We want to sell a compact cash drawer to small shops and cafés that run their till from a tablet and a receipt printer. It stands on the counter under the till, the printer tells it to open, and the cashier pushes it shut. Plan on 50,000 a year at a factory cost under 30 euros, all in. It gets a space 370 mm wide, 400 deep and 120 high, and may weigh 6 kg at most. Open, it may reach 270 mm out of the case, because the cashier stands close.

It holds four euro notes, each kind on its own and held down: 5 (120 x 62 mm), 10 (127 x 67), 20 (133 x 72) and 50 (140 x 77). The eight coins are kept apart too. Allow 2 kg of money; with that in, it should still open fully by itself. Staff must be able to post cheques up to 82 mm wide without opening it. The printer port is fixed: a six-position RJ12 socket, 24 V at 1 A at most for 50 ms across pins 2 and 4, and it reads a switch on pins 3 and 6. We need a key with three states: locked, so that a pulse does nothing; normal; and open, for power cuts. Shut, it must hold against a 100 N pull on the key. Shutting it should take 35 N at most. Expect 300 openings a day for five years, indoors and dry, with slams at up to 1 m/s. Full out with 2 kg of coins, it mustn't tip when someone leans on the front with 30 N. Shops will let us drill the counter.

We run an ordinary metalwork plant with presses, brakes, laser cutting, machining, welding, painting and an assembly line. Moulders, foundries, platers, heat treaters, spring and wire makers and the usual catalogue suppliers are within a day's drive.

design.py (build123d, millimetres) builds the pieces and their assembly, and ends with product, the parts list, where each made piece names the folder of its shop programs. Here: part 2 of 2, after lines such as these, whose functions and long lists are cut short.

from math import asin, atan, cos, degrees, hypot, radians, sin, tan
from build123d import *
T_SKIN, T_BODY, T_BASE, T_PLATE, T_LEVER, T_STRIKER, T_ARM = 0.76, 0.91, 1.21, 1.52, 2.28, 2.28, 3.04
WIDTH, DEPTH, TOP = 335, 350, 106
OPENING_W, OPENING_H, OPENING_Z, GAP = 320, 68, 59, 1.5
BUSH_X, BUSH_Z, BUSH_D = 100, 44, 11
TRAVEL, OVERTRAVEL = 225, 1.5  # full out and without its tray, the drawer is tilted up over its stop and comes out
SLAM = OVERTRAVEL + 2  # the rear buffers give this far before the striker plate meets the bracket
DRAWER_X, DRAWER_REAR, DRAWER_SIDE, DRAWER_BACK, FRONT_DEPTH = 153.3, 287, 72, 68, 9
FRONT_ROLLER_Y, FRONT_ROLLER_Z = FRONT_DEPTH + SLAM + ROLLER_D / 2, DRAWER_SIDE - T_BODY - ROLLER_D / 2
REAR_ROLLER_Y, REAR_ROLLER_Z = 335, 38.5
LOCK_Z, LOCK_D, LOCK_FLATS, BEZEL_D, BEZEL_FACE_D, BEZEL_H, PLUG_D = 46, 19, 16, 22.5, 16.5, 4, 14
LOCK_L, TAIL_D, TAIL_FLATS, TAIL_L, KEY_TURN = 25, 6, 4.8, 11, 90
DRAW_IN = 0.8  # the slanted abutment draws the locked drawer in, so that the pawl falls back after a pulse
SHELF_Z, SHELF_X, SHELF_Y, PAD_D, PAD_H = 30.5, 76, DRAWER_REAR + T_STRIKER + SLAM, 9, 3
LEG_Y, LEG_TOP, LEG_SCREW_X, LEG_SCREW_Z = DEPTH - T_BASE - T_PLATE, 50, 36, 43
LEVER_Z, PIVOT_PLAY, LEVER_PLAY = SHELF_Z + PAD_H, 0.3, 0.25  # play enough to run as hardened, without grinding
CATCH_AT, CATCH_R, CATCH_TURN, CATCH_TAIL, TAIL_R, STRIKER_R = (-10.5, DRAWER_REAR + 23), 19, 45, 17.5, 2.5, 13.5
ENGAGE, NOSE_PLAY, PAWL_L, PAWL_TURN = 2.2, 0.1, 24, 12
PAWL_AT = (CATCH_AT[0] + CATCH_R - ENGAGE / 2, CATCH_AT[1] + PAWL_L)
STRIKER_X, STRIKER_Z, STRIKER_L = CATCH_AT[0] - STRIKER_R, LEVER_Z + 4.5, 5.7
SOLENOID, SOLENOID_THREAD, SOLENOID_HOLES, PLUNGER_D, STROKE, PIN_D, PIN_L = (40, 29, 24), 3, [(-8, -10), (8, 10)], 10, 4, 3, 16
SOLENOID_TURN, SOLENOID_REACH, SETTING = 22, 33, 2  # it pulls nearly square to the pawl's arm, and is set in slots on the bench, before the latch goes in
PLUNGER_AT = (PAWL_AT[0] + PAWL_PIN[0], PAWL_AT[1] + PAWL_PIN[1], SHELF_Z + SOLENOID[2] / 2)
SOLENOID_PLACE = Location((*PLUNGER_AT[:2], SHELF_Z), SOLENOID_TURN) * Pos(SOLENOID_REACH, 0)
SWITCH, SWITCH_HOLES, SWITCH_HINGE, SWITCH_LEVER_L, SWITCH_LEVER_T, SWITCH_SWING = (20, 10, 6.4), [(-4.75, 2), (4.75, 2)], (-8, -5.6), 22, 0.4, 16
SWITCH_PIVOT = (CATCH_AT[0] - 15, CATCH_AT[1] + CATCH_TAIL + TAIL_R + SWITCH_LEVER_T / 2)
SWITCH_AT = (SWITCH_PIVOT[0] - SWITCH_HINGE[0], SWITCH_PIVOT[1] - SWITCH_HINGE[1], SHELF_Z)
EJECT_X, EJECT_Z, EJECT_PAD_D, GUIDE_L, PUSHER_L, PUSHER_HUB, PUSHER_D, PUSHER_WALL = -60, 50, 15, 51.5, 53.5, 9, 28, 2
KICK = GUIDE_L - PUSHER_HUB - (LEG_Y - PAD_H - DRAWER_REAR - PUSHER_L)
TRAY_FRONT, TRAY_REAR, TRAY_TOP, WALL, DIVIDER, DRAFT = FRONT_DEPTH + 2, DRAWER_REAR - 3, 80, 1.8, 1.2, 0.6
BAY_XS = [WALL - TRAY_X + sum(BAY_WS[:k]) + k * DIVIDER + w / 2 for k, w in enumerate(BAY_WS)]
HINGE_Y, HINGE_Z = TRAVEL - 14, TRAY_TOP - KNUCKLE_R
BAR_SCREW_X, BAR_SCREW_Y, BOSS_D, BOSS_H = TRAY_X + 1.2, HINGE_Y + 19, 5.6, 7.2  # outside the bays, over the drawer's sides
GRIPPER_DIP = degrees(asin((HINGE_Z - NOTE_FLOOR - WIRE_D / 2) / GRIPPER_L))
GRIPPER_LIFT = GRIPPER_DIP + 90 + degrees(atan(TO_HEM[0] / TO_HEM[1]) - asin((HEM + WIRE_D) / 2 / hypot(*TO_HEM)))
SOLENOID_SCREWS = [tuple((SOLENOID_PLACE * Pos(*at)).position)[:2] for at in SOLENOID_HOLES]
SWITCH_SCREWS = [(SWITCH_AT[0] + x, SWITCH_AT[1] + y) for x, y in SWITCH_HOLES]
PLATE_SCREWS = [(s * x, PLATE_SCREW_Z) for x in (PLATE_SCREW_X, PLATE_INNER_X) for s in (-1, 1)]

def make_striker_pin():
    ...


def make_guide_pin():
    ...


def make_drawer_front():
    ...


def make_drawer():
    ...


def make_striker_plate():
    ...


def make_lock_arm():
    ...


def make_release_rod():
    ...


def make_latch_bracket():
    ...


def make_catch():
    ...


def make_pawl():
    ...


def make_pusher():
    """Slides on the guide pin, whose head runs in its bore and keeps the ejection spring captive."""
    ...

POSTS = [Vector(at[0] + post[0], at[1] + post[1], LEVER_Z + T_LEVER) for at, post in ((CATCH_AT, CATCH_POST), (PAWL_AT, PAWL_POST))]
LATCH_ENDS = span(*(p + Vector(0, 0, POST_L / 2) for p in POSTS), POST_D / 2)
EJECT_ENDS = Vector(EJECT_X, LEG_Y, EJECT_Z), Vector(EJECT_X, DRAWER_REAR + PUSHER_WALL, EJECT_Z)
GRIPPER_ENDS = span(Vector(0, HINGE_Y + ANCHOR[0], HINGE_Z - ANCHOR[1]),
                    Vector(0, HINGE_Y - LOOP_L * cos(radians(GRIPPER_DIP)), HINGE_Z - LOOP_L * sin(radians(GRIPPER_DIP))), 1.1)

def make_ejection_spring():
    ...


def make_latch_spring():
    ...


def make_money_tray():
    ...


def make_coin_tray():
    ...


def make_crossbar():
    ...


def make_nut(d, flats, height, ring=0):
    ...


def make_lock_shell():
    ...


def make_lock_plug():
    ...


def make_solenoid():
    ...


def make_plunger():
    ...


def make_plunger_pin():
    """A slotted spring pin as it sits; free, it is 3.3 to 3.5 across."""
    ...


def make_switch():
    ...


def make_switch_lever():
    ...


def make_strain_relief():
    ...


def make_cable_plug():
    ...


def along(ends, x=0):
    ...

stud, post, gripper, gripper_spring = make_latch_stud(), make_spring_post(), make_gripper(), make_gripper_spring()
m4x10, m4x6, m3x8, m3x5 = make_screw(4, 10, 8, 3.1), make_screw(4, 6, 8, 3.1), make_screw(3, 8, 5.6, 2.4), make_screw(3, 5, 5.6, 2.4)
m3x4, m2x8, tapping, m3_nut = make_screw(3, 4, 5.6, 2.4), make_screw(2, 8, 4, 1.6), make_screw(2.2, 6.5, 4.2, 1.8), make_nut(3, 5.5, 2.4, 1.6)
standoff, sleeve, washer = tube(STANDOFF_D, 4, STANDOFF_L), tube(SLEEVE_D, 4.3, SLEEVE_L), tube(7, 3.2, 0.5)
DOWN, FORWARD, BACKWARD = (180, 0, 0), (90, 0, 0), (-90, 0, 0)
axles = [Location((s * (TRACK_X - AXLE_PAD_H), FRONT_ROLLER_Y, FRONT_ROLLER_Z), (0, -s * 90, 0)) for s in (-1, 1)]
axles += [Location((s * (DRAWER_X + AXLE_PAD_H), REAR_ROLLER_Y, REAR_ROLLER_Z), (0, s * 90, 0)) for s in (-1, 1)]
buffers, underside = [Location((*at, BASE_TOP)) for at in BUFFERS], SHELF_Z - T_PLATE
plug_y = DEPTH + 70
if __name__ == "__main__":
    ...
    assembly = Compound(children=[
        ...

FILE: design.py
        Location() * make_drawer(),  # Drawer-1
        Location((0, 0, OPENING_Z)) * make_drawer_front(),  # Drawer front-1
        Location() * make_striker_plate(),  # Striker plate-1
        Location((STRIKER_X, CATCH_AT[1], STRIKER_Z), DOWN) * make_striker_pin(),  # Striker pin-1
        *[Location((x, DRAWER_REAR - T_BODY, z), FORWARD) * m3x4 for x, z in PLATE_SCREWS],  # Striker screw
        Location((0, 0, LOCK_Z), FORWARD) * make_lock_shell(),  # Lock shell-1
        Location((0, 0, LOCK_Z), FORWARD) * make_lock_plug(),  # Lock plug-1
        Location((0, T_SKIN + T_BODY, LOCK_Z), BACKWARD) * make_nut(LOCK_D, 22, 4),  # Lock nut-1
        Location((0, LOCK_L, LOCK_Z), BACKWARD) * make_lock_arm(),  # Lock arm-1
        Location((0, LOCK_L + T_ARM, LOCK_Z), BACKWARD) * make_nut(TAIL_D, 10, 5.2, 1.8),  # Arm nut-1
        Location((0, 0, LOCK_Z)) * make_release_rod(),  # Release rod-1
        Location() * make_latch_bracket(),  # Latch bracket-1
        *[Location((s * LEG_SCREW_X, DEPTH, LEG_SCREW_Z), BACKWARD) * m3x8 for s in (-1, 1)],  # Bracket screw
        *[Location((s * LEG_SCREW_X, LEG_Y, LEG_SCREW_Z), FORWARD) * m3_nut for s in (-1, 1)],  # Bracket nut
        Location((*CATCH_AT, LEVER_Z)) * make_catch(),  # Catch-1
        Location((*PAWL_AT, LEVER_Z)) * make_pawl(),  # Pawl-1
        *[Location((*at, LEVER_Z)) * stud for at in (CATCH_AT, PAWL_AT)],  # Latch stud
        *[Location(at) * post for at in POSTS],  # Spring post
        along(LATCH_ENDS) * make_latch_spring(),  # Latch spring-1
        along(EJECT_ENDS) * make_ejection_spring(),  # Ejection spring-1
        Location((EJECT_X, LEG_Y - PAD_H, EJECT_Z), FORWARD) * make_guide_pin(),  # Guide pin-1
        Location((EJECT_X, DRAWER_REAR, EJECT_Z), FORWARD) * make_pusher(),  # Pusher-1
        SOLENOID_PLACE * make_solenoid(),  # Solenoid-1
        Location(PLUNGER_AT, SOLENOID_TURN) * make_plunger(),  # Plunger-1
        Location((*PLUNGER_AT[:2], LEVER_Z - 1.5), SOLENOID_TURN) * make_plunger_pin(),  # Plunger pin-1
        *[Location((*at, underside), DOWN) * washer for at in SOLENOID_SCREWS],  # Solenoid washer
        *[Location((*at, underside - 0.5), DOWN) * m3x5 for at in SOLENOID_SCREWS],  # Solenoid screw
        Location(SWITCH_AT) * make_switch(),  # Switch-1
        Location((*SWITCH_PIVOT, SHELF_Z + 1.4)) * make_switch_lever(),  # Switch lever-1
        *[Location((*at, SHELF_Z + SWITCH[2])) * m2x8 for at in SWITCH_SCREWS],  # Switch screw
        Location((BUSH_X, DEPTH, BUSH_Z), BACKWARD) * make_strain_relief(),  # Strain relief-1
        Location((BUSH_X, plug_y, 0)) * make_cable_plug(),  # Cable plug-1
        Location() * make_money_tray(),  # Money tray-1
        Location() * make_coin_tray(),  # Coin tray-1
        Location((0, HINGE_Y, HINGE_Z)) * make_crossbar(),  # Crossbar-1
        *[Location((s * BAR_SCREW_X, BAR_SCREW_Y, TRAY_TOP + T_BODY)) * tapping for s in (-1, 1)],  # Crossbar screw
        *[Location((x, HINGE_Y, HINGE_Z), (GRIPPER_DIP, 0, 0)) * gripper for x in BAY_XS],  # Gripper
        *[along(GRIPPER_ENDS, x) * gripper_spring for x in BAY_XS],  # Gripper spring
    ])

    def made(name, material, finish, **more):
        return {name: {"folder": name.lower().replace(" ", "_"), "material": material, "finish": finish, **more}}

    def copies(name, *numbers):
        return [f"{name}-{n}" for n in numbers]

    def put(names, way=None, travel=30, **more):
        return {"put": [names] if isinstance(names, str) else names, **({"from": way, "travel": travel} if way else {}), **more}

    def thread(male, d, pitch, a, b):
        return {"male": male, "d": d, "pitch": pitch, "from": a, "to": b}

    def core(colour, *points):
        """One core of the cable, from the strain relief to a solder lug."""
        return {"d": 1, "finish": f"{colour} plastic", "through": [["case", *point] for point in [([BUSH_X, DEPTH - 7, BUSH_Z], FRONT), *points]]}

    UP, UNDER, FRONT, BACK, LEFT, RIGHT = [0, 0, 1], [0, 0, -1], [0, -1, 0], [0, 1, 0], [-1, 0, 0], [1, 0, 0]
    FOUR, BLACK, ZINC = (1, 2, 3, 4), "#1c1c1e paint", "zinc steel"
    LOCK = "wafer cam lock 19 x 25, three positions with detents"  # its two keys are not drawn
    COIL = "open-frame pull solenoid 24 V 21 W pulsed, 28 ohm +/- 10 %, 15 N at full stroke, captive plunger, 40 x 29 x 24"
    MICRO = "micro switch with hinge lever 30 V 1 A, 20 x 10 x 6.4"
    product = {
        "name": "Cash drawer",
        "yearly": 50000,
        "pieces": {
            **made("Cover", "steel DC01", BLACK), **made("Frame", "steel DC01", BLACK), **made("Base", "steel DC01", BLACK),
            **made("Track", "steel DC01", BLACK), **made("Drawer", "steel DC01", BLACK), **made("Drawer front", "steel DC01", BLACK),
            **made("Foot", "rubber", "black rubber"), **made("Buffer", "rubber", "black rubber"), **made("Roller", "acetal (POM)", "white plastic"),
            **made("Axle", "cold-heading steel C10C", ZINC, set=True), **made("Latch stud", "cold-heading steel C10C", ZINC, set=True),
            **made("Striker pin", "cold-heading steel C10C", ZINC, set=True), **made("Spring post", "cold-heading steel C10C", ZINC, set=True),
            **made("Guide pin", "cold-heading steel C10C", ZINC, set=True), **made("Base stud", "cold-heading steel C10C", ZINC, set=True),
            **made("Striker plate", "steel DC01", ZINC, threads=[thread(False, 3, 0.5, [x, DRAWER_REAR, z], [x, DRAWER_REAR + T_STRIKER, z]) for x, z in PLATE_SCREWS]),
            **made("Crossbar", "steel DC01", ZINC),
            **made("Latch bracket", "steel DC01", ZINC, threads=[thread(False, 2, 0.4, [*at, underside], [*at, SHELF_Z]) for at in SWITCH_SCREWS]),
            **made("Catch", "steel DC01", ZINC), **made("Pawl", "steel DC01", ZINC), **made("Lock arm", "steel DC01", ZINC),
            **made("Release rod", "mild steel S235", ZINC), **made("Pusher", "acetal (POM)", "white plastic"),
            **made("Gripper", "stainless spring steel 301", "stainless steel", flexible=True),  # its ends are sprung into the knuckles

            **made("Money tray", "ABS", "black plastic"), **made("Coin tray", "ABS", "black plastic"),
            **made("Ejection spring", "spring steel", "steel"), **made("Latch spring", "spring steel", "steel"), **made("Gripper spring", "spring steel", "steel"),
            "Foot screw": {"bought": "ISO7045 M4x10"}, "Cover screw": {"bought": "ISO7045 M4x6"},  # both with a locking patch
            "Bearing": {"bought": "ball bearing 695ZZ, 5 x 13 x 4, greased for life", "material": "spring steel", "finish": "steel", "grams": 2.5},
            "Standoff": {"bought": "STANDOFF M4x6"}, "Foot sleeve": {"bought": "steel spacer 4.3 x 6 x 5", "material": "mild steel S235", "finish": ZINC},
            "Striker screw": {"bought": "ISO7045 M3x4"},  # with a locking patch

            "Bracket screw": {"bought": "ISO7045 M3x8"}, "Bracket nut": {"bought": "ISO10511 M3"},
            "Solenoid screw": {"bought": "ISO7045 M3x5"}, "Solenoid washer": {"bought": "DIN137 M3"},
            "Switch screw": {"bought": "ISO7045 M2x8"},  # with a locking patch
            "Crossbar screw": {"bought": "TAPPING 2.2x6.5"}, "Arm nut": {"bought": "ISO7040 M6"},
            "Plunger pin": {"bought": "slotted spring pin 3 x 16, ISO 8752", "material": "spring steel", "finish": "blackened steel"},
            "Lock shell": {"bought": LOCK, "material": "zinc", "finish": "chrome", "threads": [thread(True, LOCK_D, 1, [0, 0, 0], [0, 0, 1 - LOCK_L])]},
            "Lock plug": {"bought": LOCK, "material": "zinc", "finish": "chrome", "threads": [thread(True, TAIL_D, 1, [0, 0, -LOCK_L], [0, 0, -LOCK_L - TAIL_L])]},
            "Lock nut": {"bought": "cam lock nut M19x1", "material": "mild steel S235", "finish": ZINC, "threads": [thread(False, LOCK_D, 1, [0, 0, 0], [0, 0, 4])]},
            "Solenoid": {"bought": COIL, "material": "mild steel S235", "finish": ZINC, "grams": 110,
                         "threads": [thread(False, 3, 0.5, [*at, 0], [*at, SOLENOID_THREAD]) for at in SOLENOID_HOLES]},
            "Plunger": {"bought": COIL, "material": "mild steel S235", "finish": "steel", "grams": 22},
            "Switch": {"bought": MICRO, "material": "PBT-GF30", "finish": "black plastic", "grams": 2},
            "Switch lever": {"bought": MICRO, "material": "stainless steel 304", "finish": "steel", "grams": 0.2},
            "Strain relief": {"bought": "snap-in strain relief bush for an 11 mm hole", "material": "PA6", "finish": "black plastic", "grams": 1},
            "Cable plug": {"bought": "RJ12 6P6C plug", "material": "PC", "finish": "clear", "grams": 1},
        },
        "bodies": {
            "case": ["Base-1"],
            "drawer": ["Drawer-1", "Drawer front-1", "Striker plate-1", "Striker pin-1", *copies("Striker screw", *FOUR),
                       *copies("Axle", 1, 2), "Lock shell-1", "Lock nut-1", "Money tray-1", "Coin tray-1", "Crossbar-1", *copies("Crossbar screw", 1, 2)],
            "key": ["Lock plug-1", "Lock arm-1", "Arm nut-1", "Release rod-1"],
            "catch": ["Catch-1", "Spring post-1"],
            "pawl": ["Pawl-1", "Spring post-2"],
            "plunger": ["Plunger-1", "Plunger pin-1"],
            "pusher": ["Pusher-1"],
            "switch lever": ["Switch lever-1"],
            **{f"roller {n}": [f"Roller-{n}", f"Bearing-{n}"] for n in FOUR},
            **{f"gripper {n}": [f"Gripper-{n}"] for n in FOUR},
        },
        "joins": [
            ["Track-1", "Base-1", "weld"], ["Track-2", "Base-1", "weld"], ["Drawer front-1", "Drawer-1", "weld"],  # spot welds
            ["Frame-1", "Cover-1", "weld"],  # TIG tacks on the rear edges of hem and frame
            ["Release rod-1", "Lock arm-1", "weld"],  # TIG
            *[[name, "Base-1", "press"] for name in copies("Standoff", *range(1, 9))],  # self-clinching
            *[[name, "Base-1", "stake"] for name in copies("Base stud", *range(1, 7))], ["Axle-1", "Drawer-1", "stake"], ["Axle-2", "Drawer-1", "stake"],
            ["Latch stud-1", "Latch bracket-1", "stake"], ["Latch stud-2", "Latch bracket-1", "stake"], ["Striker pin-1", "Striker plate-1", "stake"],
            ["Spring post-1", "Catch-1", "stake"], ["Spring post-2", "Pawl-1", "stake"], ["Guide pin-1", "Latch bracket-1", "stake"],
            *[[f"Bearing-{n}", f"Roller-{n}", "press"] for n in FOUR],
            ["Plunger pin-1", "Plunger-1", "press"], ["Strain relief-1", "Base-1", "snap"],
            ["Money tray-1", "Drawer-1", "rests"], ["Coin tray-1", "Money tray-1", "rests"],  # both come out, the money tray tilted front first, and have no joint for it
        ],
        "joints": [  # pivots and latch faces are greased; the ranges of catch and pusher allow for a slam
            {"name": "solenoid", "type": "slide", "on": "case", "moves": "plunger", "at": PLUNGER_AT, "axis": SOLENOID_PLACE.x_axis.direction, "range": [0, STROKE]},
            # The pawl clears the tooth at 5.3 degrees; the solenoid turns it 7.8, the key 10, or 12 at its tolerances' end
            {"name": "pawl", "type": "hinge", "on": "case", "moves": "pawl", "at": [*PAWL_AT, LEVER_Z], "axis": UP, "range": [0, PAWL_TURN]},
            {"name": "catch", "type": "hinge", "on": "case", "moves": "catch", "at": [*CATCH_AT, LEVER_Z], "axis": UP, "range": [-degrees(atan(SLAM / STRIKER_R)), CATCH_TURN]},
            # The drawer's range ends where the buffers are touched, without their give
            # The key at open frees the drawer as well, and a short pulse is enough: the catch then holds the pawl out
            {"name": "drawer", "type": "slide", "on": "case", "moves": "drawer", "at": [0, FRONT_ROLLER_Y, REAR_ROLLER_Z], "axis": FRONT, "range": [-OVERTRAVEL, TRAVEL], "after": {"solenoid": STROKE}},
            {"name": "pusher", "type": "slide", "on": "case", "moves": "pusher", "at": EJECT_ENDS[0], "axis": FRONT, "range": [-SLAM, KICK]},
            # Wafers, detents and end stops inside the lock hold the plug; on its way to locked, the arm itself draws the drawer in
            {"name": "key", "type": "hinge", "on": "drawer", "moves": "key", "at": [0, 0, LOCK_Z], "axis": BACK, "range": [-KEY_TURN, KEY_TURN],
             "after": {"drawer": -DRAW_IN}, "holds_by": ["Lock plug-1", "Lock shell-1"]},
            {"name": "switch", "type": "hinge", "on": "case", "moves": "switch lever", "at": [*SWITCH_PIVOT, SHELF_Z + 3], "axis": UP, "range": [-SWITCH_SWING, 0.5]},
            *[{"name": f"roller {n}", "type": "hinge", "on": "case" if n < 3 else "drawer", "moves": f"roller {n}", "at": axles[n - 1].position, "axis": RIGHT} for n in FOUR],
            *[{"name": f"gripper {n}", "type": "hinge", "on": "drawer", "moves": f"gripper {n}", "at": [x, HINGE_Y, HINGE_Z], "axis": LEFT, "range": [0, GRIPPER_LIFT],
               "after": {"drawer": TRAVEL}} for n, x in zip(FOUR, BAY_XS)],
        ],
        "stops": [
            {"joint": "drawer", "at": TRAVEL, "between": ["Striker plate-1", "Buffer-1"]},
            {"joint": "drawer", "at": -OVERTRAVEL, "between": ["Striker plate-1", "Buffer-3"]},
            {"joint": "catch", "at": CATCH_TURN, "between": ["Catch-1", "Latch bracket-1"]},
            {"joint": "pusher", "at": KICK, "between": ["Pusher-1", "Guide pin-1"]},
            {"joint": "solenoid", "at": STROKE, "between": ["Plunger-1", "Solenoid-1"]},
            *[{"joint": f"gripper {n}", "at": at, "between": [f"Gripper-{n}", other]} for n in FOUR for at, other in ((0, "Money tray-1"), (GRIPPER_LIFT, "Cover-1"))],
        ],
        # Once the drawer overhangs, the rear rollers change to the tracks' upper flanges and turn the other way
        "couples": [{"follows": f"roller {n}", "drive": "drawer", "friction": True, "between": [f"Roller-{n}", "Drawer-1" if n < 3 else f"Track-{n - 2}"]} for n in FOUR],
        "followers": [
            {"joint": "catch", "between": ["Catch-1", "Striker pin-1"], "pushed": True},  # the latch spring turns it the last 9 degrees and holds it open
            {"joint": "pawl", "between": ["Pawl-1", "Catch-1", "Plunger pin-1", "Release rod-1"], "toward": -1},
            {"joint": "pusher", "between": ["Pusher-1", "Drawer-1"], "toward": 1},
            {"joint": "switch", "between": ["Switch lever-1", "Catch-1"], "toward": -1},  # by the spring inside the switch
        ],
        "springs": [
            {"copy": "Ejection spring-1", "from": ["case", EJECT_ENDS[0]], "to": ["pusher", EJECT_ENDS[1]]},
            {"copy": "Latch spring-1", "from": ["catch", LATCH_ENDS[0]], "to": ["pawl", LATCH_ENDS[1]]},
            *[{"copy": f"Gripper spring-{n}", "from": ["drawer", GRIPPER_ENDS[0] + (x, 0, 0)], "to": [f"gripper {n}", GRIPPER_ENDS[1] + (x, 0, 0)]} for n, x in zip(FOUR, BAY_XS)],
        ],
        "cables": [  # The printer's 24 V port limits the current and takes the coil's spike: coil on pins 2 and 4, switch on 3 and 6. The 1.5 m lead is drawn short
            {"d": 4, "finish": "black rubber", "through": [["case", [BUSH_X, DEPTH - 7, BUSH_Z], BACK], ["case", [BUSH_X, DEPTH + 6, BUSH_Z], BACK], ["case", [BUSH_X, plug_y - 6.5, 3.3], BACK]]},
            *[core(colour, ([BUSH_X - 20, LEG_Y - 2, 58 + x / 6], LEFT), ((SOLENOID_PLACE * Pos(x, SOLENOID[1] / 2 + 3, SOLENOID[2] / 2)).position, UNDER))
              for colour, x in (("red", -6), ("black", 6))],
            *[core(colour, *[([u, LEG_Y - 1, 61 - x / 6], LEFT) for u in (BUSH_X - 20, 5)],  # along the rear wall, over the latch
                   ([SWITCH_AT[0] + x, SWITCH_AT[1] + SWITCH[1] / 2 + 2, SHELF_Z + 4.4], UNDER)) for colour, x in (("green", -8), ("yellow", 0))],
        ],
        "order": [  # welded pieces are coated after their last weld, before anything else goes on
            put("Base-1"), put(copies("Standoff", *range(1, 9)), UNDER), put("Track-1", RIGHT), put("Track-2", LEFT),
            *[{"group": f"roller {n}", "steps": [put(f"Roller-{n}"), put(f"Bearing-{n}", way)]} for n, way in zip(FOUR, (LEFT, RIGHT, RIGHT, LEFT))],
            put("@roller 1", RIGHT), put("Base stud-1", RIGHT), put("@roller 2", LEFT), put("Base stud-2", LEFT),
            put(copies("Buffer", *FOUR), UP), put(copies("Base stud", 3, 4, 5, 6), UP),
            {"group": "catch", "steps": [put("Catch-1"), put("Spring post-1", UP)]},
            {"group": "pawl", "steps": [put("Pawl-1"), put("Spring post-2", UP)]},
            {"group": "solenoid", "steps": [put(["Solenoid-1", "Plunger-1"]), put("Plunger pin-1", UP)]},
            {"group": "latch", "steps": [
                put("Latch bracket-1"), put("@catch", UP), put("@pawl", UP), put(copies("Latch stud", 1, 2), UP), put("Latch spring-1", UP),
                put("@solenoid", UP), put(copies("Solenoid washer", 1, 2), UNDER), put(copies("Solenoid screw", 1, 2), UNDER),
                put(["Switch-1", "Switch lever-1"], UP), put(copies("Switch screw", 1, 2), UP),
                put("Ejection spring-1", FRONT), put("Pusher-1", FRONT, 60), put("Guide pin-1", FRONT, 60)]},
            put("@latch", path=[[0, -15, 0], [0, 0, 90]]), put(copies("Bracket screw", 1, 2), BACK), put(copies("Bracket nut", 1, 2), path=[[0, -7, 0], [0, 0, 70]]),
            put("Strain relief-1", BACK), put("Cable plug-1", UP),
            {"group": "release", "steps": [put("Lock arm-1"), put("Release rod-1", BACK)]},
            {"group": "drawer", "steps": [
                put("Drawer-1"), put("Drawer front-1", FRONT), put("@roller 3", LEFT), put("Axle-1", LEFT), put("@roller 4", RIGHT), put("Axle-2", RIGHT),
                put(["Lock shell-1", "Lock plug-1"], FRONT, 40), put("Lock nut-1", BACK, 40),
                put("@release", path=[[0, 12, 0], [0, 0, 60]]), put("Arm nut-1", path=[[0, 8.5, 0], [0, 0, 60]])]},
            put("@drawer", FRONT, DEPTH),
            {"group": "striker", "steps": [put("Striker plate-1"), put("Striker pin-1", UNDER)]},
            put("@striker", UP, 70), put(copies("Striker screw", *FOUR), FRONT),
            {"group": "tray", "steps": [
                put("Money tray-1"), put("Crossbar-1", UP), put(copies("Crossbar screw", 1, 2), UP),
                put(copies("Gripper", *FOUR), UP, 60), put(copies("Gripper spring", *FOUR), UP)]},
            put("@tray", UP, 80), put("Coin tray-1", UP, 50),
            {"group": "cover", "steps": [put("Cover-1"), put("Frame-1", FRONT)]},
            put("@cover", FRONT, DEPTH + 10), put(copies("Cover screw", *FOUR), UNDER),
            put(copies("Foot", *FOUR), UNDER), put(copies("Foot sleeve", *FOUR), UNDER), put(copies("Foot screw", *FOUR), UNDER),
        ],
        "show": [
            {"move": {"solenoid": STROKE}, "seconds": 0.2}, {"move": {"drawer": TRAVEL}, "seconds": 1}, {"move": {"solenoid": 0}, "seconds": 0.2},
            {"move": {"gripper 2": GRIPPER_LIFT, "gripper 3": GRIPPER_LIFT}, "seconds": 0.9}, {"move": {"gripper 2": 0, "gripper 3": 0}, "seconds": 0.7},
            {"move": {"drawer": -OVERTRAVEL}, "seconds": 1.4}, {"move": {"drawer": 0}, "seconds": 0.2},
            {"move": {"key": -KEY_TURN, "drawer": -DRAW_IN}, "seconds": 0.8}, {"move": {"key": 0, "drawer": 0}, "seconds": 0.7},
        ],
        "carries": [{"on": ["Coin tray-1"], "newtons": 20}],  # every cell full of coins
        "spec": {"size": [WIDTH, None, TOP], "grams": 4600, "volts": 24, "watts": 21,
                 "work": [{"drive": "solenoid", "by": "motor", "out": "pawl", "travel": 7.8, "newtons": 300, "rated": 15}],  # N mm to draw the pawl with the latch dry
                 "loads": [{"on": "Lock shell-1", "newtons": 100, "way": FRONT}]},  # a pull on the key, the only grip on the shut drawer
    }
